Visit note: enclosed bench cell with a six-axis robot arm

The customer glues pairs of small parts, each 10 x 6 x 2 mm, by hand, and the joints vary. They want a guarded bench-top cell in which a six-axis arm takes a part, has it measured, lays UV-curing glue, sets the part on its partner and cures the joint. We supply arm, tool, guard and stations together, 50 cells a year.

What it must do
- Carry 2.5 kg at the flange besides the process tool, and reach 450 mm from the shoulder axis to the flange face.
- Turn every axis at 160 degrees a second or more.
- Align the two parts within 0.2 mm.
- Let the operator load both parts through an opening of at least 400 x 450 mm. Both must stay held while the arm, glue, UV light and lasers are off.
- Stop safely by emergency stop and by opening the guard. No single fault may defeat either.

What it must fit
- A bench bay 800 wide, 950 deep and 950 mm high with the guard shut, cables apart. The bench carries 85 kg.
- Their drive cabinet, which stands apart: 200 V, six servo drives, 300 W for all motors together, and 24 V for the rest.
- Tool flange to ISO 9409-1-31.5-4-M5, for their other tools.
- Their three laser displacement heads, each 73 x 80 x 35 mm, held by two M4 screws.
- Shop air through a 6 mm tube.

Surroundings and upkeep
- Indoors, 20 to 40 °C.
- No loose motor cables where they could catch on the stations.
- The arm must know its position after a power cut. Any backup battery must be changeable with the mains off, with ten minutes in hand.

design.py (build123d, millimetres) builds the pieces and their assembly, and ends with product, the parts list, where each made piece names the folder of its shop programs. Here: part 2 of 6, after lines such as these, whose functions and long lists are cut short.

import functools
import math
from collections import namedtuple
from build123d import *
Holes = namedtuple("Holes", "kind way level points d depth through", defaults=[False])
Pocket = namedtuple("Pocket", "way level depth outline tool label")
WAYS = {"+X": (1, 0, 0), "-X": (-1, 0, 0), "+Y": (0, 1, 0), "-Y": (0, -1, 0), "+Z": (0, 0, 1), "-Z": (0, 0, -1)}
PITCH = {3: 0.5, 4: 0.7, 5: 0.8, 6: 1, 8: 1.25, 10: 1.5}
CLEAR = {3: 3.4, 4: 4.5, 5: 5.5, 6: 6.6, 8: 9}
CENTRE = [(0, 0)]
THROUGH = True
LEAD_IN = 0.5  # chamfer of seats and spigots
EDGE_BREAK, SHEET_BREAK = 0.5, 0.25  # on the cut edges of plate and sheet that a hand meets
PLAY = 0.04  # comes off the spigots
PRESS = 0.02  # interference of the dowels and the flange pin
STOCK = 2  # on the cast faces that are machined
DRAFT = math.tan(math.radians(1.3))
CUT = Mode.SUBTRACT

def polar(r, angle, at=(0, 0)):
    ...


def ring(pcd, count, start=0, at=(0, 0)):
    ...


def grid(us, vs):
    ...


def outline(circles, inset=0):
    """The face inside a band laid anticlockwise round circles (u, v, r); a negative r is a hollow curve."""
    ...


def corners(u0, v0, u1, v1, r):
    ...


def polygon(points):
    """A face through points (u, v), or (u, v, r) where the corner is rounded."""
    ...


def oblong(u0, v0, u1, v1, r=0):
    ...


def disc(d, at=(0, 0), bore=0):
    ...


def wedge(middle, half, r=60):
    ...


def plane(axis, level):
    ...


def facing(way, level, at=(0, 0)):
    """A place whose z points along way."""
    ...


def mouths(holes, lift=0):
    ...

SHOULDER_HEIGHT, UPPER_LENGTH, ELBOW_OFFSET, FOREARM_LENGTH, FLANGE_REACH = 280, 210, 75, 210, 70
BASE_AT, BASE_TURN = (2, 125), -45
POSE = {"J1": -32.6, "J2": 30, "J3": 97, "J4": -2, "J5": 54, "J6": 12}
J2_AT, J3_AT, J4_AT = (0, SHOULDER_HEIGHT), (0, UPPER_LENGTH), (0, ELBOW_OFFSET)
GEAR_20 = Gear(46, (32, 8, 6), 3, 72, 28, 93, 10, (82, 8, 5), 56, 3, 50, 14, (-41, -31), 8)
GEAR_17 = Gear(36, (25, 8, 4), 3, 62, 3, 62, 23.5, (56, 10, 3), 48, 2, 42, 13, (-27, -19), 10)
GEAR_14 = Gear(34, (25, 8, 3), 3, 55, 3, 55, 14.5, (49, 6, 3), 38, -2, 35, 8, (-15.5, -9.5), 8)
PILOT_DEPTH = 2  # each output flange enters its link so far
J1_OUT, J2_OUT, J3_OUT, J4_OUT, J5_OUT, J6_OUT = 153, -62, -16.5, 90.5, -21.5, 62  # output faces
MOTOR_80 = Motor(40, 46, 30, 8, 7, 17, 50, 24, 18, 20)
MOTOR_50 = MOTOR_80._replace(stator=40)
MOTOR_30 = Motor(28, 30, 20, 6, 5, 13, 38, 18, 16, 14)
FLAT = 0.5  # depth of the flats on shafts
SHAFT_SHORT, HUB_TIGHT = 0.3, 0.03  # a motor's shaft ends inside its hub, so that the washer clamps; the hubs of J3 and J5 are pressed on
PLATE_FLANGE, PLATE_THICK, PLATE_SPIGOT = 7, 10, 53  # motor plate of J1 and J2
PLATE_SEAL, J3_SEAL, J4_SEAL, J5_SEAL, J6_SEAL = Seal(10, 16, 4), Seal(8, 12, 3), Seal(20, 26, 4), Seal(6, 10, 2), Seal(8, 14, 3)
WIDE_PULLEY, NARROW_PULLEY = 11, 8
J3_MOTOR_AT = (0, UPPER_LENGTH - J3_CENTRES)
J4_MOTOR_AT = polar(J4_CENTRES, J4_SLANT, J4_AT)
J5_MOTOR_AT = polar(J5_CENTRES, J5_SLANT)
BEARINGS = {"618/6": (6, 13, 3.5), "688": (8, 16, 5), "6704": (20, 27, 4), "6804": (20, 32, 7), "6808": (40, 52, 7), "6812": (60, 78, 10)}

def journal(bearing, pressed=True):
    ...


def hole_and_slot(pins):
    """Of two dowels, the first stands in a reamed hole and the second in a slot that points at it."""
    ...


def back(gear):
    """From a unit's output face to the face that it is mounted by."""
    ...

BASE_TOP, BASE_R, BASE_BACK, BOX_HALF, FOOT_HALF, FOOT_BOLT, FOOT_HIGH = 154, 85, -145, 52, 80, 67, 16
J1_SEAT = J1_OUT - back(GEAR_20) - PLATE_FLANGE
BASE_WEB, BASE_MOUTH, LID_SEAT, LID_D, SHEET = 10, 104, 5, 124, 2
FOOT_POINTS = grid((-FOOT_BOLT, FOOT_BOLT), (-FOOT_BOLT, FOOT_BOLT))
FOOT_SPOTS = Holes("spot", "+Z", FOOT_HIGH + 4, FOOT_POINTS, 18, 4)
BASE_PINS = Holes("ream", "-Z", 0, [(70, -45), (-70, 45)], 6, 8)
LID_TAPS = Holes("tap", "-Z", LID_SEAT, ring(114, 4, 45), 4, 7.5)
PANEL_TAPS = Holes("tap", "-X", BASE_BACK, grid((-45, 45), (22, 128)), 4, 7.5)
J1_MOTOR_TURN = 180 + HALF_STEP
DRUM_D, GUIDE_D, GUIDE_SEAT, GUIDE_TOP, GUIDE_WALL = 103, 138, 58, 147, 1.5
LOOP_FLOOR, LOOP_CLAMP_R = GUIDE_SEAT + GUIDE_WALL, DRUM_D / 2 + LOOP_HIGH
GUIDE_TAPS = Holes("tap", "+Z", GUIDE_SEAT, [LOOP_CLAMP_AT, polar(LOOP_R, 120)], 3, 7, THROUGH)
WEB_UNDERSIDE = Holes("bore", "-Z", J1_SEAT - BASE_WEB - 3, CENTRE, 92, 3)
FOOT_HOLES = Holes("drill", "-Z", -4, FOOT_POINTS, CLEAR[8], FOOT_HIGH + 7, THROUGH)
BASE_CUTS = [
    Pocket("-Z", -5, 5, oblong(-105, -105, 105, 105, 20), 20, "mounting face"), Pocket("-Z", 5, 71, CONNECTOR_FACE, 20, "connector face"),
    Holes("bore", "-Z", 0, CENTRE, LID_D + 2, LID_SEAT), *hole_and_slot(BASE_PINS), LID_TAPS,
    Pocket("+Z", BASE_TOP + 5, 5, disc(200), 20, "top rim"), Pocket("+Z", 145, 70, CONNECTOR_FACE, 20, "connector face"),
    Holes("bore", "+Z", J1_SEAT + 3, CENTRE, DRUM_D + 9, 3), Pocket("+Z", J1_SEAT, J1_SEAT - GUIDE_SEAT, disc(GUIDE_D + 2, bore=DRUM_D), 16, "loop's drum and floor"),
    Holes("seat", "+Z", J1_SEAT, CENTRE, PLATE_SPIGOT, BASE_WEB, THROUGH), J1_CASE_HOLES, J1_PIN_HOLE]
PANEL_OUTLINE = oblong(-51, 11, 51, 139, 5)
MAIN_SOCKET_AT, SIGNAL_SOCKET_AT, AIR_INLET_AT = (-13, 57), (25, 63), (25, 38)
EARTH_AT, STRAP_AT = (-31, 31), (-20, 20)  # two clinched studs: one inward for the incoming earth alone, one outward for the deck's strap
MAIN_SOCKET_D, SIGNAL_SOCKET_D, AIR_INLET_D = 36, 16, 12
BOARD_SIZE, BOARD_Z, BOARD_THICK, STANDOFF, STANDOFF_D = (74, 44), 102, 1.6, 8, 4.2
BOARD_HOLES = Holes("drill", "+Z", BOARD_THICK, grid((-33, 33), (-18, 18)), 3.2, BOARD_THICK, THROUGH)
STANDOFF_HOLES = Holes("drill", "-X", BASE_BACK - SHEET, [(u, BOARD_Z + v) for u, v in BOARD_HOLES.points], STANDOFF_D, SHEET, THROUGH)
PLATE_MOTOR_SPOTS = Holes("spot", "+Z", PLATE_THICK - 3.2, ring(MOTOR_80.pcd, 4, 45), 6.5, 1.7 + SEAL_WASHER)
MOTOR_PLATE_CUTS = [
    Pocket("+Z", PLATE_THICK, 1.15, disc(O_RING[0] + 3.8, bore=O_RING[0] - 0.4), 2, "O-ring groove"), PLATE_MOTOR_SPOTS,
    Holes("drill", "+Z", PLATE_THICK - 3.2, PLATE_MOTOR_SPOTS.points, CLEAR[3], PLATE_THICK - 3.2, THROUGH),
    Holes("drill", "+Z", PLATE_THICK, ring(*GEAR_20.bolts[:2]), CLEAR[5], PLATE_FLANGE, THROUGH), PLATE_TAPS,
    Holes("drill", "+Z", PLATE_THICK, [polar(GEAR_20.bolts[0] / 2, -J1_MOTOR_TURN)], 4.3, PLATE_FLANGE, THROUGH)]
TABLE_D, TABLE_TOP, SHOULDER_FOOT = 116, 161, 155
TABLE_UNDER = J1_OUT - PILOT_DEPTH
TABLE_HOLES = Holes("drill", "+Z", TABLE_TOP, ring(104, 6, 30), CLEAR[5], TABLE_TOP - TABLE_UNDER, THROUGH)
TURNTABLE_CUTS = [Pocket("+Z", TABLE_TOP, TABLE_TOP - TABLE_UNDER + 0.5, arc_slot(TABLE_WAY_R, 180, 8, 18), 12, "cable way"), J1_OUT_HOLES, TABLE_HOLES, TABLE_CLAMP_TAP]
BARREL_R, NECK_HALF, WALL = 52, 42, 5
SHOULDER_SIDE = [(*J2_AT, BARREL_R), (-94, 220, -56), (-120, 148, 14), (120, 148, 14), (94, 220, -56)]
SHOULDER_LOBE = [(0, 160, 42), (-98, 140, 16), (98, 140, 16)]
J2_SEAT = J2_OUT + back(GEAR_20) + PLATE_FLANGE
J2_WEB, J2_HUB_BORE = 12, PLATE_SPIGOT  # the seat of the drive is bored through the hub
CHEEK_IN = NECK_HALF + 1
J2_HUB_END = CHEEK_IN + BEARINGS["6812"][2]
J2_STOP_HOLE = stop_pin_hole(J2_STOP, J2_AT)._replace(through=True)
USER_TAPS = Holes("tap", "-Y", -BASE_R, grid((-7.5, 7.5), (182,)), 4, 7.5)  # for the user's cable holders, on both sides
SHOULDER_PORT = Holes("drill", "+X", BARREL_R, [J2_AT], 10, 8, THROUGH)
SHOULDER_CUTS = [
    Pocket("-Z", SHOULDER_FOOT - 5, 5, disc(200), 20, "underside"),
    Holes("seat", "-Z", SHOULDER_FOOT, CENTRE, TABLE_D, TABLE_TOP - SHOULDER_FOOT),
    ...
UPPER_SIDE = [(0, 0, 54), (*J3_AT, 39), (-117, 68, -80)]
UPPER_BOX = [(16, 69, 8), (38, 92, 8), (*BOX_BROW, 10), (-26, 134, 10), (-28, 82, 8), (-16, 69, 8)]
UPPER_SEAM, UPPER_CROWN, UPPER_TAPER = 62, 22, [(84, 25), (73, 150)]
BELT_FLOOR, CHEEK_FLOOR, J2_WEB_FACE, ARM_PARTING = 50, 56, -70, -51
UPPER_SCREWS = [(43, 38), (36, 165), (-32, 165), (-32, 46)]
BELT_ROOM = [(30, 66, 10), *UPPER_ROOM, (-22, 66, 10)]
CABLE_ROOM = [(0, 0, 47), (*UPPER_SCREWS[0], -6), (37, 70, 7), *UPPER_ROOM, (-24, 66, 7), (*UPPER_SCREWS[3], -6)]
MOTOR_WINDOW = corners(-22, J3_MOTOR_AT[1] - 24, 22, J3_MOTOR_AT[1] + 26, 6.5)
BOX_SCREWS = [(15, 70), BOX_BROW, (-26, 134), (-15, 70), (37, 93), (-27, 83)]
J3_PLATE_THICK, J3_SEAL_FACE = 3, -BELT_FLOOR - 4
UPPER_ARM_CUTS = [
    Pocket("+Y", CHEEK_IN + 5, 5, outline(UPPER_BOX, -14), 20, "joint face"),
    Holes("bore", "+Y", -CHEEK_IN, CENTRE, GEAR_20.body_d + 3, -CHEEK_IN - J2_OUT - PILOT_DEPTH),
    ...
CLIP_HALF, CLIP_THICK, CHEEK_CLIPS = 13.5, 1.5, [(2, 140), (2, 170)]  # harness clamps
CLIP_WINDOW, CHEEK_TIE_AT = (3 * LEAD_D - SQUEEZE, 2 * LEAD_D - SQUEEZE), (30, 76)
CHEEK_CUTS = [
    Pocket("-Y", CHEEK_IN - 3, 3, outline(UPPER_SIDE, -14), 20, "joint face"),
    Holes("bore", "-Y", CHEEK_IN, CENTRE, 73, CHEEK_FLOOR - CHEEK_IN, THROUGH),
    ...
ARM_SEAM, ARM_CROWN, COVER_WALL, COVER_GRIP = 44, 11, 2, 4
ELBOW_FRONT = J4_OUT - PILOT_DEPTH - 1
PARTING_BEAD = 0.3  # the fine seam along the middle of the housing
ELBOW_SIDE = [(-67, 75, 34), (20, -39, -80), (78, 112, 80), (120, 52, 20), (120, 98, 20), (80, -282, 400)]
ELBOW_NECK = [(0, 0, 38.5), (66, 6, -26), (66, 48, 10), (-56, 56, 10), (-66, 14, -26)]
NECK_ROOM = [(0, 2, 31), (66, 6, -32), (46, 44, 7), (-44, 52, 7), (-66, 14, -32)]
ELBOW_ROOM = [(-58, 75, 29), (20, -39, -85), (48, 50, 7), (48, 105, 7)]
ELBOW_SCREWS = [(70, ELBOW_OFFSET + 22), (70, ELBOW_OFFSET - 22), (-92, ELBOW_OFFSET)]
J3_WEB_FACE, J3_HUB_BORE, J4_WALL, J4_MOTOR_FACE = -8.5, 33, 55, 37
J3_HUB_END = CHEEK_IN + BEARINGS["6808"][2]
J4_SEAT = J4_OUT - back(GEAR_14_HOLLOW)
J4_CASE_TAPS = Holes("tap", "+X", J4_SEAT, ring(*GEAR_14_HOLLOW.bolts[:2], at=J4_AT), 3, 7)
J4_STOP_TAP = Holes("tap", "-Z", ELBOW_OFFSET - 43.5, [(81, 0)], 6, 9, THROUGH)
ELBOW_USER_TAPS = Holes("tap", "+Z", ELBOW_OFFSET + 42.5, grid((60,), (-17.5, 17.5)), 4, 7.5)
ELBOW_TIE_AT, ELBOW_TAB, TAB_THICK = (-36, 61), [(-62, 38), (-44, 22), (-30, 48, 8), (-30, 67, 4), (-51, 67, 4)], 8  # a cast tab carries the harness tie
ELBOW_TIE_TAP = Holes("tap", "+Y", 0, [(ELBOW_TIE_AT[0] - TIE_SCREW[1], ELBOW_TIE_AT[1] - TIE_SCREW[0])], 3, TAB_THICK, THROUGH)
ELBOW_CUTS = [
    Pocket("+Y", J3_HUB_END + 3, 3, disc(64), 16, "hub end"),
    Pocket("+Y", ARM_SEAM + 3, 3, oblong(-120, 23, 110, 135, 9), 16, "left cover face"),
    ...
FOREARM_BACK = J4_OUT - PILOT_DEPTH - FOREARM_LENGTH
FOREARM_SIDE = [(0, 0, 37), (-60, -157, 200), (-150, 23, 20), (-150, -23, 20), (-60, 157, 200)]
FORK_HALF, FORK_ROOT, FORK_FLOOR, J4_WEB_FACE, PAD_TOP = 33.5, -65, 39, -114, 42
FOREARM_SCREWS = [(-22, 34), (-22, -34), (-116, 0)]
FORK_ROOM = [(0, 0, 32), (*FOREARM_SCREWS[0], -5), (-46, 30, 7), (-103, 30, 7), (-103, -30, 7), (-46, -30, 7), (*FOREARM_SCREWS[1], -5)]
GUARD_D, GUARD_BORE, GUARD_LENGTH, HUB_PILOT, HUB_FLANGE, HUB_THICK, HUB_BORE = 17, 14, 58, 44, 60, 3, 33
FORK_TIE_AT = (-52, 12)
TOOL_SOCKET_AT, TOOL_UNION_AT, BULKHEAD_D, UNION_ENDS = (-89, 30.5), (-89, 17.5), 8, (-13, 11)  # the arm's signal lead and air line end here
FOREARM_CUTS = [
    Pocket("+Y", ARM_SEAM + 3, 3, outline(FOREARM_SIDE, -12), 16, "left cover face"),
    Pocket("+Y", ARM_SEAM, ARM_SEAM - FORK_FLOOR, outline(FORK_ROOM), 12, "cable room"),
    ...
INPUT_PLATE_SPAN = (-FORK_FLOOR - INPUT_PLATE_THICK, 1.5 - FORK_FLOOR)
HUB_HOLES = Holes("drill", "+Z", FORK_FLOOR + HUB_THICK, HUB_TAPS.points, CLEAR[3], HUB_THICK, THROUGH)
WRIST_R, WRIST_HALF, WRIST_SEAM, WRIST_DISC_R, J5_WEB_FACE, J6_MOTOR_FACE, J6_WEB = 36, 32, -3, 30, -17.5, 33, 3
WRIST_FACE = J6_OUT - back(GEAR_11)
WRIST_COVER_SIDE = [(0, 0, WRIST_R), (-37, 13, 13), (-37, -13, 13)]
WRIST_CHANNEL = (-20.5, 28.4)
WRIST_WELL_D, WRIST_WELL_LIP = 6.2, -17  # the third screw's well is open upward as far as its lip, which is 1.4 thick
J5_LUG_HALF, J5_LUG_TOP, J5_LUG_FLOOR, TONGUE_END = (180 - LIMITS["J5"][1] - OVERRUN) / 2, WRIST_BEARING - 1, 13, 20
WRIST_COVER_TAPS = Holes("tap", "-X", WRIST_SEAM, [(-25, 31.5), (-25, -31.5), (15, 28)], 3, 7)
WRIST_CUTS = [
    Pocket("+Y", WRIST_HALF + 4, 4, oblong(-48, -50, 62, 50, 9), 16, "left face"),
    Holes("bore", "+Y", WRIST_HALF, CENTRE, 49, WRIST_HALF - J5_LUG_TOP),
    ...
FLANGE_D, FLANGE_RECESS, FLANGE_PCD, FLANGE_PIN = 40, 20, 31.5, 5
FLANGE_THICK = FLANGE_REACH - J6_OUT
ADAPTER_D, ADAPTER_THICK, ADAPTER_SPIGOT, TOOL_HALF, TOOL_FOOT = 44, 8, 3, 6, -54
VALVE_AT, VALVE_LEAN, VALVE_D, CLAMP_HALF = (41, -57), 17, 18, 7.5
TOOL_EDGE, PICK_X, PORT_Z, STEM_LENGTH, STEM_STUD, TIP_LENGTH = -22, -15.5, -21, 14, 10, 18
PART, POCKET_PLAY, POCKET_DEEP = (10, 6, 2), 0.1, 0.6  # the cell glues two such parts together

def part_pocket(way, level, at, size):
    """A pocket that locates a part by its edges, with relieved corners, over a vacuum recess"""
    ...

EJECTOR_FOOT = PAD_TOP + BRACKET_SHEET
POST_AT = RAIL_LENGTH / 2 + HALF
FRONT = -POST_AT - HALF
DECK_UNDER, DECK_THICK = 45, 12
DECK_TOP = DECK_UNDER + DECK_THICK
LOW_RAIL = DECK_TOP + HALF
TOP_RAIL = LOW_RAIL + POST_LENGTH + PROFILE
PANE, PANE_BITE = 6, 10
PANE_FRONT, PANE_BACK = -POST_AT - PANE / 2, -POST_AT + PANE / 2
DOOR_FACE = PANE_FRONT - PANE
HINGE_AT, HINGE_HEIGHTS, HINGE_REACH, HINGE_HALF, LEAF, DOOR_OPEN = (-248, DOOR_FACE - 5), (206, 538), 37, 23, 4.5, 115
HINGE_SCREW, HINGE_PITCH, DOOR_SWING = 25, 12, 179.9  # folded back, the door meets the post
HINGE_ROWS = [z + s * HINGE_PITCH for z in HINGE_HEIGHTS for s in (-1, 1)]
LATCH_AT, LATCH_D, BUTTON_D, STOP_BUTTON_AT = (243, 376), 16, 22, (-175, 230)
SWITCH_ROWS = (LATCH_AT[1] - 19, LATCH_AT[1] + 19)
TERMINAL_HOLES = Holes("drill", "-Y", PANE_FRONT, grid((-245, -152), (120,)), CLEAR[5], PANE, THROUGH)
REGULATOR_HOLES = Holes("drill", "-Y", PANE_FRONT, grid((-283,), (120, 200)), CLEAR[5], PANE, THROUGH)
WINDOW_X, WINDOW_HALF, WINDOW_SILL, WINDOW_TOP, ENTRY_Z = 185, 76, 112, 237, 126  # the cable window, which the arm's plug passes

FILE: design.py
WINDOW_HOLES = Holes("drill", "-Y", PANE_FRONT, grid((WINDOW_X - 95, WINDOW_X + 95), (WINDOW_SILL + 5, WINDOW_TOP - 5)), CLEAR[5], PANE, THROUGH)
REAR_PANEL_CUTS = [TERMINAL_HOLES, REGULATOR_HOLES, WINDOW_HOLES]
# A clear plate shuts the window. Its notch drops over the laid cables, and a split clamp grips them there
CABLE_PLATE_SPAN, ENTRY_THICK = (PANE_FRONT - PANE, PANE_FRONT), 14
CABLE_PLATE_OUTLINE = polygon([(WINDOW_X + side * x, z, 4) for side in (1, -1) for x, z in (
    (24, ENTRY_Z + 10), (24, WINDOW_SILL - 10), (107, WINDOW_SILL - 10), (107, WINDOW_TOP + 10))[::side]])
ENTRY_HOLES = Holes("drill", "-Y", CABLE_PLATE_SPAN[0], grid((WINDOW_X - 33, WINDOW_X + 33), (ENTRY_Z,)), CLEAR[5], PANE, THROUGH)
CABLE_PLATE_CUTS = [WINDOW_HOLES._replace(level=CABLE_PLATE_SPAN[0]), ENTRY_HOLES]
ENTRIES = {"motors": (2, 14), "signal": (17, 6), "air": (-11, 4), "vacuum": (-18, 4)}  # place beside the window's middle, diameter
TERMINAL_PORTS = {"arm air": -162, "nest valve": -178, "supply": -210, "generator": -242, "vacuum": -258}  # the other places are blanked
DOOR_HINGE_HOLES = Holes("drill", "-Y", DOOR_FACE, grid((HINGE_AT[0] + HINGE_SCREW,), HINGE_ROWS), CLEAR[5], PANE, THROUGH)
KEY_HOLES = Holes("drill", "-Y", DOOR_FACE, grid((196,), SWITCH_ROWS), CLEAR[5], PANE, THROUGH)
HANDLE_HOLES = Holes("drill", "-Y", DOOR_FACE, grid((165,), (LATCH_AT[1] - 48, LATCH_AT[1] + 48)), CLEAR[5], PANE, THROUGH)
STIFFENER_X, STIFFENER_SIZE, STIFFENER_LENGTH = 178, (10, 15), 480  # a bar inside the door's free edge
STIFFENER_TAPS = Holes("tap", "-Y", -STIFFENER_SIZE[1] / 2, grid((0,), (-225, -75, 75, 225)), 5, STIFFENER_SIZE[1], THROUGH)
STIFFENER_HOLES = Holes("drill", "-Y", DOOR_FACE, [(STIFFENER_X, LATCH_AT[1] + z) for _, z in STIFFENER_TAPS.points], CLEAR[6], PANE, THROUGH)  # wide, as the pane grows
DOOR_CUTS = [DOOR_HINGE_HOLES, KEY_HOLES, HANDLE_HOLES, STIFFENER_HOLES]
CONSOLE_HALF, CONSOLE_SHEET, BLOCK_THICK, BUTTON_PITCH = 128, 1.5, 10, 69
CONSOLE_TOP, CONSOLE_FOOT, CONSOLE_BROW, CONSOLE_NOSE = 88, 40, -363, -398
CONSOLE_CHIN = CONSOLE_TOP - (CONSOLE_BROW - CONSOLE_NOSE)  # the face slopes at 45 degrees
CONSOLE_BACK, CONSOLE_RETURN, BUTTON_DOWN = FRONT - 0.5, -372, 22
BLOCK_X = CONSOLE_HALF - BLOCK_THICK / 2
BLOCK_SPOT = Holes("spot", "-Y", -380, [(0, LOW_RAIL)], 7.6, FRONT - 12 + 380)
BLOCK_TAPS = Holes("tap", "-Z", CONSOLE_FOOT + CONSOLE_SHEET, grid((0,), (-380,)), 4, 9)
BLOCK_DRILLED = [Holes("drill", "+Y", FRONT, BLOCK_SPOT.points, CLEAR[4], 12, THROUGH), BLOCK_TAPS]

# ---------------------------------------------------------------- stations on the deck
Station = namedtuple("Station", "at turn side head tilt top spare")  # side: which face of the stand carries the head; spare: heights of its free holes
STATIONS = {"left": Station((-154, -192), 45, -1, (-36, 215), -30, (256, 213), (144,)),  # its beam falls on the nest
            "middle": Station((42, -140), -45, 1, (-22, 149), 20, (188, 204), (116, 153)),
            "right": Station((175, -120), -125, -1, (-4, 79), 60, (146, 146), (96,))}
STAND_HALF, STAND_THICK, HEAD_THICK = 33, 12, 35
HEAD_SCREWS = [(6, 29), (53, 24)]
NEST_AT, NEST_TURN, NEST_HALF, NEST_TOP = (-87, -141), 45, 27, 166
NEST_OUTLINE = polygon([(-NEST_HALF, 115), (NEST_HALF, 115), (NEST_HALF, 141), (7, 160, 4.5), (7, NEST_TOP, 0.8), (-7, NEST_TOP, 0.8), (-7, 160, 4.5), (-NEST_HALF, 141)])
NEST_SPOTS = Holes("spot", "-Y", -STAND_THICK, grid((-17, 17), (122, 138)), 6, 5)
NEST_PORT = Holes("spot", "+Y", 0, [(0, 152)], 6, 8)  # for a brass insert
NEST_MIDDLE = polar(STAND_THICK / 2, NEST_TURN - 90, NEST_AT)
NEST_CUTS = [Holes("drill", "-Y", -STAND_THICK, NEST_SPOTS.points, CLEAR[3], STAND_THICK, THROUGH), NEST_SPOTS, NEST_PORT,
             *part_pocket("+Z", NEST_TOP, (0, -STAND_THICK / 2), PART[:2])]
NEST_DRILLED = [Holes("drill", "+Z", NEST_TOP, [(0, -STAND_THICK / 2)], 2, NEST_TOP - NEST_PORT.points[0][1])]
# Each station stands on a milled foot with two dowels, and is screwed down from above
FOOT_DEEP, FOOT_TOP, FOOT_GRIP = 20, DECK_TOP + 20, 14
FOOT_BLOCK, FOOT_SCREWS = oblong(-STAND_HALF, 0, STAND_HALF, FOOT_DEEP), grid((-27, 27), (DECK_TOP + 14,))
STAND_HOLES = Holes("drill", "-Y", 0, FOOT_SCREWS, CLEAR[5], STAND_THICK, THROUGH)
FOOT_TAPS = Holes("tap", "-Y", 0, FOOT_SCREWS, 5, 10)
HOLD_HOLES = Holes("drill", "-Z", DECK_TOP, grid((-11, 11), (12,)), CLEAR[6], FOOT_GRIP, THROUGH)
HOLD_PINS = Holes("ream", "-Z", DECK_TOP, grid((-21, 21), (12,)), 4, 5.5)
STAND_FOOT_CUTS = [HOLD_HOLES, *hole_and_slot(HOLD_PINS), Holes("spot", "+Z", FOOT_TOP, HOLD_HOLES.points, 11, FOOT_TOP - DECK_TOP - FOOT_GRIP)]
PEDESTAL_HOLES, PEDESTAL_PINS = (holes._replace(points=[(x, y + STAND_THICK) for x, y in holes.points]) for holes in (HOLD_HOLES, HOLD_PINS))
PEDESTAL_TAPS = Holes("tap", "-Y", 0, NEST_SPOTS.points, 3, STAND_THICK, THROUGH)
PEDESTAL_OUTLINE, PEDESTAL_SPAN = oblong(-NEST_HALF, DECK_TOP, NEST_HALF, 143), (0, STAND_THICK + FOOT_DEEP)
PEDESTAL_CUTS = [Pocket("+Y", PEDESTAL_SPAN[1], FOOT_DEEP, oblong(-45, DECK_TOP + FOOT_GRIP, 45, 160), 16, "step"), PEDESTAL_TAPS, PEDESTAL_HOLES, *hole_and_slot(PEDESTAL_PINS)]
LAMP_POSTS, LAMP_HIGH, LAMP_D, LAMP_POST_D, LAMP_POST_HIGH = [(-115, -168), (-61, -116)], 112, 6, 12, 120
LAMP_POST_DRILLED = [Holes("drill", "+X", LAMP_POST_D / 2, [(0, LAMP_HIGH)], LAMP_D + 0.1, LAMP_POST_D, THROUGH),
                     Holes("tap", "+Z", LAMP_POST_HIGH, CENTRE, 3, 6, THROUGH), Holes("tap", "-Z", FOOT_GRIP, CENTRE, 6, 15)]
LAMP_FOOT_OUTLINE = oblong(-8, -38, 8, 8, 3)
LAMP_FOOT_HOLES = Holes("drill", "+Z", FOOT_GRIP, grid((0,), (-16, -30)), CLEAR[6], FOOT_GRIP, THROUGH)
LAMP_FOOT_SPOT = Holes("spot", "-Z", 0, CENTRE, 11, 6.5)
LAMP_FOOT_CUTS = [LAMP_FOOT_HOLES._replace(points=CENTRE + LAMP_FOOT_HOLES.points), LAMP_FOOT_SPOT]
# The glue line stands proud of the nest. The tilted lamp looks up at its near end, over the nest's edge and under the pick tip
GLUE_LINE, GLUE_END = NEST_TOP - POCKET_DEEP + PART[2], polar(-PART[0] / 2, NEST_TURN, NEST_MIDDLE)
TILTED_LAMP_AT, LAMP_PIVOT, LAMP_REACH, LAMP_TAIL, HOLDER_HALF = (-136, -270), 56, 122, -8, 6.5
LAMP_TILT = math.degrees(math.atan2(math.dist(TILTED_LAMP_AT, GLUE_END), GLUE_LINE - DECK_TOP - LAMP_PIVOT))
HOLDER_SCREWS, HOLDER_THREAD = (-2, 30), 5.5
TILTED_LAMP_HOLES = Holes("drill", "+Z", 8, grid((0,), (-18, 18)), CLEAR[6], 8, THROUGH)


def station(at, turn):
    return Pos(*at, 0) * Rot(0, 0, turn)


def on_deck(place, points):
    return [tuple((place * Pos(*p, 0)).position)[:2] for p in points]


def head_taps(s):
    spots = [polar(v, s.tilt + 90, polar(u, s.tilt, s.head)) for u, v in HEAD_SCREWS] + grid((0,), s.spare)
    return Holes("tap", *(("-Y", 0) if s.side < 0 else ("+Y", STAND_THICK)), spots, 4, STAND_THICK, THROUGH)


def stand_outline(s):
    return polygon([(-STAND_HALF, DECK_TOP), (STAND_HALF, DECK_TOP), (STAND_HALF, s.top[1], 3), (-STAND_HALF, s.top[0], 3)])


# ---------------------------------------------------------------- where the links, drives and stations stand
BASE = Pos(*BASE_AT, DECK_TOP) * Rot(0, 0, BASE_TURN)
SHOULDER = BASE * Rot(0, 0, POSE["J1"])
UPPER = SHOULDER * Pos(0, 0, SHOULDER_HEIGHT) * Rot(0, POSE["J2"], 0)
ELBOW = UPPER * Pos(0, 0, UPPER_LENGTH) * Rot(0, POSE["J3"] - 90, 0)
FOREARM = ELBOW * Pos(FOREARM_LENGTH, 0, ELBOW_OFFSET) * Rot(POSE["J4"], 0, 0)
WRIST = FOREARM * Rot(0, POSE["J5"], 0)
FLANGE = WRIST * Rot(POSE["J6"], 0, 0) * facing("+X", J6_OUT)
TOOL = FLANGE * Pos(0, 0, FLANGE_THICK) * Rot(180, 0, 0)
VALVE = TOOL * Pos(VALVE_AT[0], 0, VALVE_AT[1]) * Rot(0, VALVE_LEAN, 0)
STEM = TOOL * Pos(PICK_X, 0, TOOL_FOOT)
HOSE_TIE = FOREARM * Plane((-66, 62, 38), (0.4, 0, 1), (1, 0.6, -0.4)).location
CHEEK_TIE = UPPER * facing("+Y", CHEEK_FLOOR, CHEEK_TIE_AT)
ELBOW_TIE = ELBOW * facing("+Y", 0, ELBOW_TIE_AT) * Rot(0, 0, 90)
FORK_TIE = FOREARM * facing("+Y", FORK_FLOOR, FORK_TIE_AT) * Rot(0, 0, 90)
TOOL_SOCKET, TOOL_UNION = (FOREARM * Pos(*at, EJECTOR_FOOT) * Rot(0, 0, 30) for at in (TOOL_SOCKET_AT, TOOL_UNION_AT))
TOOL_PLUGGED = TOOL_SOCKET * Rot(0, 0, 40)
CELL = Location()
DOOR = Pos(*HINGE_AT, 0) * Rot(0, 0, -DOOR_OPEN) * Pos(-HINGE_AT[0], -HINGE_AT[1], 0)
NEST = station(NEST_AT, NEST_TURN)
STANDS = {name: station(s.at, s.turn) for name, s in STATIONS.items()}
FEET = [at * (Rot(0, 0, 180) if abs(s.turn) > 90 else Pos(0, STAND_THICK, 0)) for at, s in zip(STANDS.values(), STATIONS.values())]  # behind each stand
HEADS = [STANDS[name] * Pos(s.head[0], STAND_THICK if s.side > 0 else -HEAD_THICK, s.head[1]) * Rot(0, -s.tilt, 0) for name, s in STATIONS.items()]
*LAMPS, LAMP_HOLDER = [Pos(0, 0, DECK_TOP) * station((x, y), math.degrees(math.atan2(v - y, u - x)))
                       for (x, y), (u, v) in zip((*LAMP_POSTS, TILTED_LAMP_AT), (NEST_MIDDLE, NEST_MIDDLE, GLUE_END))]  # all three point at the glue line
LAMP_FEET = [Pos(0, 0, DECK_TOP) * station(at, NEST_TURN) for at in LAMP_POSTS]
SIDES = [Rot(0, 0, 90 * k) for k in range(4)]  # front, right, rear, left
WALL_PANES = ("Front panel", "Right panel", "Rear panel", "Left panel")
LOW_CORNERS = [side * Pos(POST_AT, -POST_AT, LOW_RAIL) * Rot(180, 0, 0) for side in SIDES]
TOP_CORNERS = [side * Pos(POST_AT, -POST_AT, TOP_RAIL) * Rot(0, 0, -90) for side in SIDES]
BUTTONS = [Pos((k - 1.5) * BUTTON_PITCH, CONSOLE_BROW, CONSOLE_TOP) * Rot(45, 0, 0) * Pos(0, -BUTTON_DOWN, 0) for k in range(4)]
BOARD = BASE * facing("+X", BASE_BACK - SHEET + STANDOFF, (0, BOARD_Z))

J1_GEAR = BASE * facing("+Z", J1_OUT)
J2_GEAR = SHOULDER * facing("-Y", J2_OUT, J2_AT)
J3_GEAR = UPPER * facing("+Y", J3_OUT, J3_AT)
J4_GEAR = ELBOW * facing("+X", J4_OUT, J4_AT)
J5_GEAR = FOREARM * facing("+Y", J5_OUT)
J6_GEAR = WRIST * facing("+X", J6_OUT)
J1_MOTOR = J1_GEAR * Pos(0, 0, -back(GEAR_20) - PLATE_THICK) * Rot(0, 0, J1_MOTOR_TURN)
J2_MOTOR = J2_GEAR * Pos(0, 0, -back(GEAR_20) - PLATE_THICK) * Rot(0, 0, 90)
J3_MOTOR = UPPER * facing("-Y", -BELT_FLOOR, J3_MOTOR_AT) * Rot(0, 0, 90)
J4_MOTOR = ELBOW * facing("+X", J4_MOTOR_FACE, J4_MOTOR_AT) * Rot(0, 0, -90)
J5_MOTOR = FOREARM * facing("-Y", -FORK_FLOOR, J5_MOTOR_AT) * Rot(0, 0, 90)
J6_MOTOR = WRIST * facing("+X", J6_MOTOR_FACE)
J3_PULLEY = UPPER * facing("-Y", -BELT_FLOOR - MOTOR_50.shoulder, J3_AT)
J4_PULLEY = ELBOW * facing("+X", J4_MOTOR_FACE + MOTOR_30.shoulder, J4_AT)
J5_PULLEY = FOREARM * facing("-Y", -FORK_FLOOR - MOTOR_30.shoulder)

# ---------------------------------------------------------------- deck
DECK_OUTLINE = polygon([(-350, -360, 10), (-190, -360, 8), (-178, FRONT - 1, 8), (178, FRONT - 1, 8), (190, -360, 8), (350, -360, 10), (350, 350, 10), (-350, 350, 10)])
DECK_FACES = (("-Z", DECK_UNDER), ("+Z", DECK_TOP))
CABLE_HOLES, CABLE_HOLE_D, CABLE_LEVEL = [(-265, -95), (262, -150)], 40, 27
LEAD_SADDLES, SADDLE_WINDOW = grid((-50, 40), (-20, 290)), (16, 21)  # two runs of leads under the deck
TIE_MOUNT_AT, TIE_HIGH = (-213, -34), 7

# The junction box hangs on the rear rail, behind the arm's base, with its lid outward and its glands downward
JUNCTION_FACE, JUNCTION_WALL, JUNCTION_RIM, GLAND_LENGTH, DIN_RAIL_Z, MODULE_HALF = (-107, 62, 93, 212), 3, 90 - FRONT, 12, 152, 42
JUNCTION_FLOOR, MODULE_FRONT, DIN_HALF, DIN_HIGH = JUNCTION_WALL - FRONT, JUNCTION_RIM - 22, 17.5, 7.5
JUNCTION_HOLES = Holes("drill", "+Y", JUNCTION_FLOOR, grid((-65, 55), (LOW_RAIL,)), CLEAR[6], JUNCTION_WALL, THROUGH)
JUNCTION_LID_TAPS = Holes("tap", "+Y", JUNCTION_RIM, [at[:2] for at in corners(*JUNCTION_FACE, 6)], 4, 12, THROUGH)
MODULES = {"Laser controller": (-101, -56), "UV lamp driver": (-55, -20), "IO module": (-19, 21), "Guard relay": (22, 44.5), "Safety relay": (45.5, 68),
           "Fuse terminal": (69, 87)}  # from x to x
GLANDS = {name: (at, d, module) for at, (name, d, module) in zip(grid(range(-85, 76, 20), (30 - FRONT, 55 - FRONT)), (
    ("left laser", 7, "Laser controller"), ("middle laser", 6, "Laser controller"), ("right laser", 6, "Laser controller"),
    ("lamp 1", 6, "UV lamp driver"), ("lamp 2", 6, "UV lamp driver"), ("tilted lamp", 4, "UV lamp driver"),
    ("button 1", 3.5, "IO module"), ("signal", 6, "IO module"), ("button 2", 3.5, "IO module"), ("button 3", 3.5, "IO module"), ("button 4", 3.5, "IO module"),
    ("valves", 6, "IO module"), ("door switch", 4, "Guard relay"), ("guard pair", 5, "Guard relay"),
    ("stop button", 4, "Safety relay"), ("stop pair", 5, "Safety relay"), ("control", 8, "Fuse terminal")))}


def deck_holes(kind, points, d):
    return Holes(kind, "-Z", DECK_UNDER, points, d, DECK_THICK, THROUGH)


DECK_WAYS = deck_holes("bore", CABLE_HOLES, CABLE_HOLE_D)
FRAME_HOLES = deck_holes("drill", grid((-POST_AT, POST_AT), (-220, 220)), CLEAR[6])
PINNED_FEET = [*FEET, NEST * Pos(0, STAND_THICK, 0)]
STATION_TAPS = deck_holes("tap", [p for places, holes in ((PINNED_FEET, HOLD_HOLES), (LAMP_FEET, LAMP_FOOT_HOLES)) for at in places for p in on_deck(at, holes.points)], 6)
STATION_PINS = deck_holes("ream", [p for at in PINNED_FEET for p in on_deck(at, HOLD_PINS.points)], HOLD_PINS.d - PRESS)
SPARE_TAPS = deck_holes("tap", [*grid((113, 138), (20, 66)), (138, 150)], 6)  # for a tray or feeder
LEVELLING_TAPS = deck_holes("tap", grid((-271, 271), (-309, 309)), 10)
LEAD_SADDLE_TAPS = deck_holes("tap", [p for at in LEAD_SADDLES for p in ring(2 * CLIP_HALF, 2, 0, at)], 3)
DECK_EARTH_TAP = deck_holes("tap", on_deck(BASE, [(-180, -62)]), 4)
DECK_DRILLED = [FRAME_HOLES, STATION_TAPS, deck_holes("tap", on_deck(LAMP_HOLDER, TILTED_LAMP_HOLES.points), 6), SPARE_TAPS, STATION_PINS, LEVELLING_TAPS, LEAD_SADDLE_TAPS, DECK_EARTH_TAP,
                deck_holes("tap", on_deck(BASE, FOOT_POINTS), 8), deck_holes("ream", on_deck(BASE, BASE_PINS.points), BASE_PINS.d - PRESS)]
DECK_SINKS = [Holes("sink", way, level, holes.points, round(holes.d, 1) + 2 * EDGE_BREAK, round(holes.d, 1) / 2 + EDGE_BREAK) for way, level in DECK_FACES for holes in DECK_DRILLED]


# ================================================================ features
def prism(face, axis, start, end, mode=Mode.ADD):
    extrude(plane(axis, min(start, end)) * face, abs(end - start), dir=WAYS["+" + axis], mode=mode)


def turn(profile, at=Location(), mode=Mode.ADD):
    """Revolves a profile of (r, z) about the z of that place."""
    revolve(at * (Plane.XZ * polygon(profile)), Axis.Z.located(at), mode=mode)


def stepped(start, *steps, bore=0):
    """The profile of a round piece from start: each step is (diameter, the z where it ends). A slight step is a ramp."""
    points, z = [(bore / 2, start)], start
    for d, end in steps:
        points, z = points + [(d / 2, z + 0.8 * (abs(d / 2 - points[-1][0]) < 0.25)), (d / 2, end)], end
    return points + [(bore / 2, z)]


def slab(circles, levels, mode=Mode.ADD, ruled=True, axis="Y"):
    """Lofts an outline through levels (place on the axis, inset)."""
    loft([plane(axis, at) * outline(circles, inset) for at, inset in levels], ruled=ruled, mode=mode)


def drafted(half, inset=0):
    """Levels with draft both ways from a parting in the middle."""
    return [(-half, inset + half * DRAFT), (0, inset), (half, inset + half * DRAFT)]


def hole_profile(h):
    r, z = h.d / 2, -h.depth
    point = lambda radius, at: [(radius, at), (0, at - 0.6 * radius)]
    if h.kind == "boss":
        return [(r - LEAD_IN, 0), (r + 2, 0), (r + 2, z), (r, z), (r, -LEAD_IN)]
    if h.kind == "sink":
        return [(0, 0), (r, 0), (0, z)]
    edge = {"seat": LEAD_IN, "ream": 0.3}.get(h.kind, 0)
    mouth = [(0, 0), (r + edge, 0), (r, -edge)] if edge else [(0, 0), (r, 0)]
    if h.through or h.kind in ("spot", "bore", "seat"):
        return mouth + [(r, z), (0, z)]
    if h.kind == "drill":
        return mouth + point(r, z)
    core, more = (r - PITCH[h.d] / 2, 3 * PITCH[h.d]) if h.kind == "tap" else (r - 0.1, 1)
    return mouth + [(r, z), (core, z)] + point(core, z - more)


def cut(*features):
    """Takes holes and pockets out of the piece that is being built."""
    for f in features:
        if isinstance(f, Pocket):
            prism(f.outline, f.way[1], f.level, f.level - f.depth * sum(WAYS[f.way]), CUT)
        else:
            tool = Solid.revolve(Plane.XZ * polygon(hole_profile(f)), 360, Axis.Z)
            add([at * tool for at in mouths(f)], mode=CUT)


# ================================================================ castings: skin with stock, core, then machining
@functools.cache
def base_skin():
    with BuildPart() as skin:
        slab([(-77.5, -4, 4), (77.5, -4, 4), (77.5, 15, 4), (52, 29, -10), (33, 28, 7), (-33, 28, 7), (-52, 29, -10), (-77.5, 15, 4)], drafted(FOOT_HALF + 1))
        slab(corners(-FOOT_HALF - 2, -FOOT_HALF, FOOT_HALF + 2, FOOT_HALF, 15), [(-10, 0), (40, 0)], Mode.INTERSECT, axis="Z")
        turn([(0, -8), (77, -8), (80.5, 128, 30), (BASE_R, 146, 20), (BASE_R, 162), (0, 162)])
        slab([(BASE_BACK + 4, 16, 7.5), (-50, 16, 7.5), (-50, 141, 7.5), (BASE_BACK + 4, 134, 7.5)],
             [(-BOX_HALF, 4), (1 - BOX_HALF, 2), *drafted(BOX_HALF - 3), (BOX_HALF - 1, 2), (BOX_HALF, 4)])
        for side in (-1, 1):  # reliefs between the feet
            slab(corners(-35, -20, 35, 26, 5), [(side * 69, 0), (side * 90, -0.6)], CUT)
        slab(corners(-170, -4, 120, BASE_TOP + 4, 5), drafted(90), Mode.INTERSECT)
    return skin.part


@functools.cache
def base_core():
    """Motor room below the web, the trough of the cable loop round it, and the connector box"""
    under, trough, drum, eye = J1_SEAT - BASE_WEB - STOCK, GUIDE_SEAT - 6, DRUM_D / 2 + STOCK, PLATE_SPIGOT / 2 - STOCK
    with BuildPart() as core:
        turn([(0, -35), (BASE_MOUTH / 2, -35), (BASE_MOUTH / 2, 17), (63, 19, 3), (63, 32), (73.5, 40, 5), (73.5, trough, 4), (47, trough, 3), (46.5, under), (eye, under),
              (eye, J1_SEAT + STOCK), (drum, J1_SEAT + STOCK), (drum, GUIDE_SEAT + STOCK, 3), (74, GUIDE_SEAT + STOCK, 3), (75.5, 130), (79.5, 147), (79.5, 190), (0, 190)])
        prism(oblong(5 - BOX_HALF, 15, BOX_HALF - 5, 135, 16), "X", BASE_BACK + 12, -60)
        prism(oblong(6 - BOX_HALF, 20, BOX_HALF - 6, trough - 2, 12), "X", -62, -35)
        prism(oblong(-39, 24, 39, 126, 4), "X", BASE_BACK - 35, BASE_BACK + 13)
        prism(oblong(-16, 60, 16, 90) - disc(GUIDE_D + 2), "Z", 146, BASE_TOP + 2, CUT)  # J1 stop lug
    return core.part


def make_base():
    with BuildPart() as base:
        add(base_skin())
        add(base_core(), mode=CUT)
        cut(*BASE_CUTS, WEB_UNDERSIDE, FOOT_HOLES, FOOT_SPOTS, PANEL_TAPS, GUIDE_TAPS)
    return base.part


def shoulder_form(inset):
    """Barrel, waist and flare, with a lobe at each side, inside a round skirt."""
    with BuildPart() as form:
        slab(SHOULDER_SIDE, drafted(NECK_HALF - 0.5 - inset, inset))
        slab(SHOULDER_LOBE, [(-90, inset + 7), *drafted(45, inset), (90, inset + 7)])
        turn([(0, 145), (BASE_R - inset, 145), (BASE_R - inset, 192 - inset, 20 - inset), (60, 204 - inset), (75, 215), (75, 340), (0, 340)], mode=Mode.INTERSECT)
    return form.part


@functools.cache
def shoulder_skin():
    with BuildPart() as skin:
        add(shoulder_form(0))
        face = NECK_HALF + STOCK
        turn([(0, -face), (50, -face), (50.5, -40), (50.5, 40), (50, face), (33, face), (32.5, J2_HUB_END + STOCK), (0, J2_HUB_END + STOCK)], facing("+Y", 0, J2_AT))
        for side in (-1, 1):
            slab([(*at, 5.5) for at in USER_TAPS.points], [(side * (BASE_R + STOCK), 0), (side * 72, -1)])
        slab(corners(-110, SHOULDER_FOOT - 4, 110, 350, 5), drafted(90), Mode.INTERSECT)
    return skin.part

@functools.cache
def shoulder_core():
    """The hollow neck that carries the harness, and the seat of J2"""
    with BuildPart() as core:
        add(shoulder_form(WALL + 0.5))
        prism(disc(2 * BARREL_R + 2, J2_AT), "Y", -50, J2_SEAT + J2_WEB, CUT)
        prism(disc(2 * (BASE_R - WALL - 0.5)), "Z", 120, 146)
        for at in TABLE_HOLES.points:
            prism(disc(20, polar(54, math.degrees(math.atan2(at[1], at[0])))), "Z", SHOULDER_FOOT - STOCK, 205, CUT)
        prism(oblong(-7, -90, 7, -56), "Z", SHOULDER_FOOT - STOCK, 172, CUT)  # bosses for the stops
        prism(disc(18, J2_STOP_HOLE.points[0]), "Y", NECK_HALF - J2_STOP_HOLE.depth, NECK_HALF, CUT)
        for side in (-1, 1):
            prism(outline([(*at, 5.5) for at in USER_TAPS.points]), "Y", side * 72, side * 90, CUT)
        turn(stepped(-75, (90, J2_SEAT - STOCK), (J2_HUB_BORE - 2 * STOCK, 85)), facing("+Y", 0, J2_AT))
    return core.part


def make_shoulder():
    with BuildPart() as shoulder:
        add(shoulder_skin())
        add(shoulder_core(), mode=CUT)
        cut(*SHOULDER_CUTS, SHOULDER_PORT)
    return shoulder.part


@functools.cache
def upper_arm_casting():
    """The right cheek and the box between the cheeks; it leaves the sand without a core."""
    inner, outer = -CHEEK_IN - 0.5, -UPPER_SEAM - STOCK
    with BuildPart() as arm:
        slab(UPPER_SIDE, [(outer, 0.28), (ARM_PARTING, 0), (inner, 0.2)])
        slab(UPPER_BOX, [(inner, 0), (CHEEK_IN + STOCK, 1.8)])
        slab(UPPER_BOX, [(inner, 7.5), (CHEEK_IN + STOCK, 5.7)], CUT)
        for at in BOX_SCREWS:
            turn([(0, inner), (7.6, inner), (5.9, CHEEK_IN + STOCK), (0, CHEEK_IN + STOCK)], facing("+Y", 0, at))
        turn([(0, J2_WEB_FACE - STOCK), (24, J2_WEB_FACE - STOCK), (27, -68), (43.7, -68), (44, outer), (0, outer)], facing("+Y", 0))
        turn([(0, ARM_PARTING), (35, ARM_PARTING), (35.5, inner), (0, inner)], facing("+Y", 0), CUT)
        slab(BELT_ROOM, [(outer, 1.5), (-BELT_FLOOR - STOCK, 2)], CUT)
        turn([(0, J3_SEAL_FACE - STOCK), (13.5, J3_SEAL_FACE - STOCK), (14, inner), (34, inner), (33.5, STOCK - CHEEK_IN), (0, STOCK - CHEEK_IN)], facing("+Y", 0, J3_AT))
    return arm.part


def make_upper_arm():
    with BuildPart() as arm:
        add(upper_arm_casting())
        cut(*UPPER_ARM_CUTS)
    return arm.part


@functools.cache
def cheek_casting():
    inner, outer = CHEEK_IN - STOCK, UPPER_SEAM + STOCK
    with BuildPart() as cheek:
        slab(UPPER_SIDE, [(inner, 0.22), (-ARM_PARTING, 0), (outer, 0.32)])
        slab(CABLE_ROOM, [(CHEEK_FLOOR, 2), (CHEEK_FLOOR + 2, 0.3), (outer, 0)], CUT)
        slab(MOTOR_WINDOW, [(inner, 0), (-ARM_PARTING, 0.3), (outer, -0.2)], CUT)
        for at, r in (((0, 0), 34), (J3_AT, 21.5)):
            turn([(0, inner), (r + 0.3, inner), (r, -ARM_PARTING), (r + 0.5, outer), (0, outer)], facing("+Y", 0, at), CUT)
    return cheek.part


def make_upper_arm_cheek():
    with BuildPart() as cheek:
        add(cheek_casting())
        cut(*CHEEK_CUTS)
    return cheek.part


@functools.cache
def elbow_skin():
    with BuildPart() as skin:
        right, _, left = drafted(ARM_SEAM + STOCK)
        slab(ELBOW_SIDE, [right, (-2 * PARTING_BEAD, 0), (0, -PARTING_BEAD), (2 * PARTING_BEAD, 0), left])
        slab(ELBOW_NECK, drafted(NECK_HALF - 0.5))
        turn([(0, 40), (37.5, 40), (37, NECK_HALF + STOCK), (22.5, NECK_HALF + STOCK), (22, J3_HUB_END + STOCK), (0, J3_HUB_END + STOCK)], facing("+Y", 0))
        slab(corners(-120, -60, ELBOW_FRONT + 3, 140, 5), drafted(60), Mode.INTERSECT)
    return skin.part


@functools.cache
def elbow_core():
    """The room of the J4 drive, open to both sides, and the cable way up from J3"""
    with BuildPart() as core:
        slab(NECK_ROOM, drafted(NECK_HALF - 6))
        prism(disc(GEAR_17.body_d + 12), "Y", -40, J3_WEB_FACE + STOCK, CUT)
        slab(ELBOW_ROOM, drafted(75))
        prism(polygon(ELBOW_TAB), "Y", -TAB_THICK, 0, CUT)
        turn(stepped(30, (J3_HUB_BORE - 2 * STOCK, 75)), facing("+Y", 0))
        turn(stepped(J4_WALL - 5, (44, J4_SEAT + STOCK), (67, 120)), facing("+X", 0, J4_AT))
        turn(stepped(-70, (60, J3_OUT - 4), (12, 0)), facing("+Y", 0))
    return core.part


def make_elbow_housing():
    with BuildPart() as elbow:
        add(elbow_skin())
        add(elbow_core(), mode=CUT)
        cut(*ELBOW_CUTS, J4_CASE_TAPS, J4_STOP_TAP, ELBOW_USER_TAPS, ELBOW_TIE_TAP)
    return elbow.part


@functools.cache
def forearm_skin():
    with BuildPart() as skin:
        slab(FOREARM_SIDE, drafted(ARM_SEAM + STOCK))
        slab(corners(FOREARM_BACK - 3, -60, 60, 60, 5), drafted(60), Mode.INTERSECT)
        for side in (-1, 1):
            slab(FORK_ROOM, [(side * (FORK_FLOOR + STOCK), 2), (side * (ARM_SEAM + STOCK), 1.5)], CUT)
    return skin.part


@functools.cache
def forearm_core():
    """The gap of the fork, and the room of the J5 motor behind it."""
    with BuildPart() as core:
        prism(oblong(FORK_ROOT, -FORK_HALF, 75, FORK_HALF, 25), "Z", -65, 65)
        prism(oblong(-110.5, -36.5, FORK_ROOT - WALL, 36.5, 7), "Y", -31, 75)
        prism(disc(36), "X", FORK_ROOT - 10, FORK_ROOT + 10)
    return core.part


def make_forearm():
    with BuildPart() as forearm:
        add(forearm_skin())
        add(forearm_core(), mode=CUT)
        cut(*FOREARM_CUTS)
    return forearm.part


@functools.cache
def wrist_skin():
    side = WRIST_HALF + STOCK + 0.5
    with BuildPart() as eye:  # holds the support bearing
        prism(disc(2 * WRIST_DISC_R), "Y", 15, 40)
        slab(corners(-40, 21.3, 40, side, 1.5), drafted(40), Mode.INTERSECT, axis="Z")
    with BuildPart() as skin:
        prism(disc(2 * WRIST_R), "Y", -40, 40)
        prism(disc(2 * WRIST_HALF - 0.4), "X", 18, 60)
        slab(corners(WRIST_SEAM - 0.5, -side, WRIST_FACE + 3, side, 1.5), drafted(40), Mode.INTERSECT, axis="Z")
        add(eye.part)
        turn([(0, -26), (21, -25), (21, -16.5), (0, -15.5)], facing("+Y", 0))  # web on the J5 output
    return skin.part


@functools.cache
def wrist_core():
    with BuildPart() as core:
        prism(oblong(-13, -16, 13, 16, 6), "X", -55, J6_MOTOR_FACE - STOCK)
        turn(stepped(25, (16, J6_MOTOR_FACE + J6_WEB + STOCK), (42, 80)), facing("+X", 0))
    return core.part


def make_wrist():
    with BuildPart() as wrist:
        add(wrist_skin())
        add(wrist_core(), mode=CUT)
        cut(*WRIST_CUTS)
    return wrist.part


# ================================================================ covers
def crown(seam, height, width, inset):
    """Levels of a cover's rounded edge, from its seam outward."""
    return [(seam + height * rise, inset + width * run) for rise, run in ((0, 0), (0.35, 0.08), (0.65, 0.28), (0.87, 0.6), (1, 1))]


def side_cover(circles, seam, height, width, inset, screws, taper=None, end=None):
    """A left-hand shell with a boss and a sunk head for each screw; taper trims its face and end cuts it off square, each given the wall."""
    trims = [trim for trim in (taper, end) if trim]
    with BuildPart() as room:
        slab(circles, crown(seam - 0.5, height - COVER_WALL + 0.5, width - 1.2, inset + COVER_WALL), ruled=False)
        for trim in trims:
            trim(COVER_WALL)
        for at in screws:
            prism(disc(9.5, at), "Y", seam - 1, seam + height, CUT)
    slab(circles, crown(seam, height, width, inset), ruled=False)
    for trim in trims:
        trim(0)
    add(room.part, mode=CUT)
    cut(Holes("spot", "+Y", seam + height, screws, 6.2, height - COVER_GRIP), Holes("drill", "+Y", seam + COVER_GRIP, screws, CLEAR[3], COVER_GRIP, THROUGH))


def right_hand(cover):
    with BuildPart() as twin:
        add(cover.mirror(Plane.XZ))
    return twin.part


@functools.cache
def make_left_arm_cover():
    (thick, low), (thin, high) = UPPER_TAPER
    with BuildPart() as cover:
        side_cover(UPPER_SIDE, UPPER_SEAM, UPPER_CROWN, 10, 0.2, UPPER_SCREWS, lambda wall: prism(
            polygon([(thick - wall + 1, low - 11), (100, low - 11), (100, 260), (thin - wall, 260), (thin - wall, high, 200)]), "X", -70, 70, CUT))
    return cover.part


def make_right_arm_cover():
    return right_hand(make_left_arm_cover())


@functools.cache
def make_left_elbow_cover():
    face = ARM_SEAM + ARM_CROWN
    with BuildPart() as cover:
        side_cover(ELBOW_SIDE, ARM_SEAM, ARM_CROWN, 12, ARM_SEAM * DRAFT, ELBOW_SCREWS, lambda wall: prism(
            polygon([(-110, face - 4.5 - wall), (45, face + 0.5 - wall), (45, 70), (-110, 70)]), "Z", 20, 130, CUT),
            lambda wall: split(bisect_by=plane("X", ELBOW_FRONT - wall), keep=Keep.BOTTOM))
    return cover.part


def make_right_elbow_cover():
    return right_hand(make_left_elbow_cover())


@functools.cache
def make_forearm_cover():
    with BuildPart() as cover:
        side_cover(FOREARM_SIDE, ARM_SEAM, ARM_CROWN + 0.5, 12, ARM_SEAM * DRAFT, FOREARM_SCREWS,
                   end=lambda wall: split(bisect_by=plane("X", FOREARM_BACK + wall), keep=Keep.TOP))
    return cover.part


def make_wrist_cover():
    def hood(wall):
        with BuildPart() as form:
            slab(WRIST_COVER_SIDE, [(wall - WRIST_HALF, wall), (WRIST_HALF - wall, wall)])
            prism(outline([(-43, 19, 7.5), (-43, -19, 7.5), (-8, 28.5, 61), (50, -22.5, 10), (50, 22.5, 10), (-8, -28.5, 61)], wall), "Z", -50, 50, Mode.INTERSECT)
        return form.part

    def channel(z, wall):
        """The two screws on the right lie in open channels along the cover's edges."""
        low, high = sorted(math.copysign(level, z) for level in (WRIST_CHANNEL[1] - wall, 50))
        return oblong(-45, low, WRIST_CHANNEL[0] + wall, high, 1 + wall)

    seat = WRIST_SEAM - COVER_GRIP
    with BuildPart() as room:
        add(hood(COVER_WALL))
        for at in WRIST_COVER_TAPS.points:
            prism(channel(at[1], COVER_WALL) if at[0] < 0 else disc(9.5, at), "X", -60, 0, CUT)
    with BuildPart() as cover:
        add(hood(0))
        add(room.part, mode=CUT)
        split(bisect_by=plane("X", WRIST_SEAM), keep=Keep.BOTTOM)
        prism(disc(2 * WRIST_DISC_R + 2), "Y", 20, 40, CUT)
        prism(disc(GEAR_14.body_d + 2), "Y", -40, J5_OUT - PILOT_DEPTH, CUT)
        for _, z in WRIST_COVER_TAPS.points[:2]:
            prism(channel(z, 0), "X", -60, seat, CUT)
        y, z = WRIST_COVER_TAPS.points[2]
        prism(oblong(-60, y - WRIST_WELL_D / 2, WRIST_WELL_LIP, y + WRIST_WELL_D / 2), "Z", z, 50, CUT)
        cut(Holes("spot", "-X", -60, [(y, z)], WRIST_WELL_D, 60 + seat), Holes("drill", "-X", seat, WRIST_COVER_TAPS.points, CLEAR[3], COVER_GRIP, THROUGH))
    return cover.part


def make_loop_guide():
    """Keeps the harness off the cast wall and out of the way of the J1 stop; the harness comes in by its window"""
    inner, outer = DRUM_D / 2 + 0.3, GUIDE_D / 2
    with BuildPart() as guide:
        turn([(inner, GUIDE_SEAT), (outer, GUIDE_SEAT), (outer, GUIDE_TOP), (outer - GUIDE_WALL, GUIDE_TOP), (outer - GUIDE_WALL, LOOP_FLOOR), (inner, LOOP_FLOOR)])
        prism(oblong(-56, LOOP_FLOOR, 26, LOOP_FLOOR + 30, 4), "X", -outer - 1, -30, CUT)
        cut(Holes("drill", "+Z", LOOP_FLOOR, GUIDE_TAPS.points, CLEAR[3], GUIDE_WALL, THROUGH))
    return guide.part


def make_connector_panel():
    with BuildPart() as panel:
        prism(PANEL_OUTLINE, "X", BASE_BACK - SHEET, BASE_BACK)
        cut(STANDOFF_HOLES, *[STANDOFF_HOLES._replace(points=points, d=d) for points, d in (
            (PANEL_TAPS.points, CLEAR[4]), ([EARTH_AT, STRAP_AT], 4), ([MAIN_SOCKET_AT], MAIN_SOCKET_D + 0.3), ([SIGNAL_SOCKET_AT], SIGNAL_SOCKET_D + 0.3), ([AIR_INLET_AT], AIR_INLET_D + 0.3))])
    return panel.part


def make_bottom_cover():
    with BuildPart() as cover:
        prism(disc(LID_D), "Z", LID_SEAT - SHEET, LID_SEAT)
        cut(Holes("drill", "+Z", LID_SEAT, LID_TAPS.points, CLEAR[4], SHEET, THROUGH))
    return cover.part


def make_battery_board():
    with BuildPart() as board:
        with BuildSketch():
            Rectangle(*BOARD_SIZE)
        extrude(amount=BOARD_THICK)
        cut(BOARD_HOLES, BOARD_HOLES._replace(points=[(23.25, -18), (-23.25, -6)], d=2.65))  # the second pair belongs to the AA cell holder
    return board.part


# ================================================================ turned and milled parts of the drives
def chamfered(profile, *corners_at, size=LEAD_IN):
    """The profile with a chamfer at each of those points of it."""
    points = []
    for k, p in enumerate(profile):
        ends = (profile[k - 1], profile[(k + 1) % len(profile)])
        points += [tuple(Vector(p) + (Vector(q) - Vector(p)).normalized() * size)[:2] for q in ends] if k in corners_at else [p]
    return points


MOTOR_PLATE_PROFILE = chamfered(
    stepped(0, (PLATE_SPIGOT - PLAY / 2, PLATE_THICK - PLATE_FLANGE), (GEAR_20.flange_d, PLATE_THICK), bore=MOTOR_80.pilot)[:-1]
    + [(GEAR_20.spigot_d / 2, PLATE_THICK), (GEAR_20.spigot_d / 2, PLATE_MOTOR_SPOTS.level), (PLATE_SEAL.d / 2, PLATE_MOTOR_SPOTS.level), (PLATE_SEAL.d / 2, 2.3), (MOTOR_80.pilot / 2, 2.3)],
    0, 1, 3, 4, 5, 7)
TURNTABLE_PROFILE = chamfered([(GEAR_20.out_d / 2, TABLE_UNDER), ((TABLE_D - PLAY) / 2, TABLE_UNDER), ((TABLE_D - PLAY) / 2, TABLE_TOP),
                               (8.5, TABLE_TOP), (8.5, J1_OUT), (GEAR_20.out_d / 2, J1_OUT)], 0, 1, 2)
J3_SHAFT_END = -BELT_FLOOR - MOTOR_50.shoulder - WIDE_PULLEY - J3_OUT
J3_SHAFT_SHOULDER = -CHEEK_IN - 2.5 - J3_OUT
J3_SHAFT_PROFILE = chamfered(stepped(J3_SHAFT_END, (8 - PLAY / 2, J3_SHAFT_SHOULDER - 10), (journal("688"), J3_SHAFT_SHOULDER), (GEAR_17.bore + HUB_TIGHT, GEAR_17.wave[1]), (13, -GEAR_17.floor - 1), (10.5, -GEAR_17.floor), (journal("688"), 5 - GEAR_17.floor)), 1, 12, size=0.4)
J3_SHAFT_FLATS = [Pocket("+X", 4, FLAT, oblong(-10, J3_SHAFT_END - 1, 10, J3_SHAFT_END + WIDE_PULLEY), 5, "pulley flat"),
                  Pocket("+X", GEAR_17.bore / 2 + HUB_TIGHT, FLAT + HUB_TIGHT, oblong(-10, J3_SHAFT_SHOULDER - 1, 10, GEAR_17.wave[1]), 5, "wave generator flat")]
J5_SHAFT_END = -FORK_FLOOR - MOTOR_30.shoulder - NARROW_PULLEY - J5_OUT
J5_SHAFT_SHOULDER = INPUT_PLATE_SPAN[1] - J5_OUT
J5_SHAFT_PROFILE = chamfered(stepped(J5_SHAFT_END, (6 - PLAY / 2, J5_SHAFT_SHOULDER - 6), (journal("618/6"), J5_SHAFT_SHOULDER), (GEAR_14.bore + HUB_TIGHT, GEAR_14.wave[1]), (10, -GEAR_14.floor - 0.5), (8, -GEAR_14.floor), (journal("618/6"), BEARINGS["618/6"][2] - GEAR_14.floor)), 1, 12, size=0.4)
J5_SHAFT_FLATS = [Pocket("+X", 3, FLAT, oblong(-10, J5_SHAFT_END - 1, 10, J5_SHAFT_END + NARROW_PULLEY), 5, "pulley flat"),
                  Pocket("+X", GEAR_14.bore / 2 + HUB_TIGHT, FLAT + HUB_TIGHT, oblong(-10, J5_SHAFT_SHOULDER - 1, 10, GEAR_14.wave[1]), 5, "wave generator flat")]
HUB_PROFILE = chamfered(stepped(TONGUE_END, (39.5, J5_LUG_TOP), (journal("6808", pressed=False), WRIST_HALF + 0.5), (HUB_PILOT - PLAY, FORK_FLOOR),
                                (HUB_FLANGE, FORK_FLOOR + HUB_THICK), bore=HUB_BORE), 0, 1, 5, 8, 9)
HUB_CUTS = [HUB_HOLES, Pocket("-Z", TONGUE_END, J5_LUG_TOP + 0.5 - TONGUE_END, disc(60) - wedge(180, J5_LUG_HALF), 8, "stop tongue")]
GUARD_PROFILE = chamfered(stepped(-GUARD_LENGTH, (GUARD_D - 1, -7.5), bore=GUARD_BORE)[:-1]
                          + stepped(-5.5, (GUARD_D + 0.04, 0), (GUARD_D + 3, 2), bore=GUARD_BORE)[1:], 0, 1, 6, 7, size=0.4)
FLANGE_PROFILE = chamfered(stepped(0, (FLANGE_D - 0.02, FLANGE_THICK), bore=FLANGE_RECESS), 0, 1, 2, 3)


def turned(profile, *features):
    with BuildPart() as piece:
        turn(profile)
        cut(*features)
    return piece.part


def make_motor_plate():
    return turned(MOTOR_PLATE_PROFILE, *MOTOR_PLATE_CUTS)


def make_turntable():
    return turned(TURNTABLE_PROFILE, *TURNTABLE_CUTS)


def make_j3_input_shaft():
    return turned(J3_SHAFT_PROFILE, *J3_SHAFT_FLATS)


def make_j5_input_shaft():
    return turned(J5_SHAFT_PROFILE, *J5_SHAFT_FLATS)


def make_support_hub():
    return turned(HUB_PROFILE, *HUB_CUTS)


def make_cable_guard():
    return turned(GUARD_PROFILE)
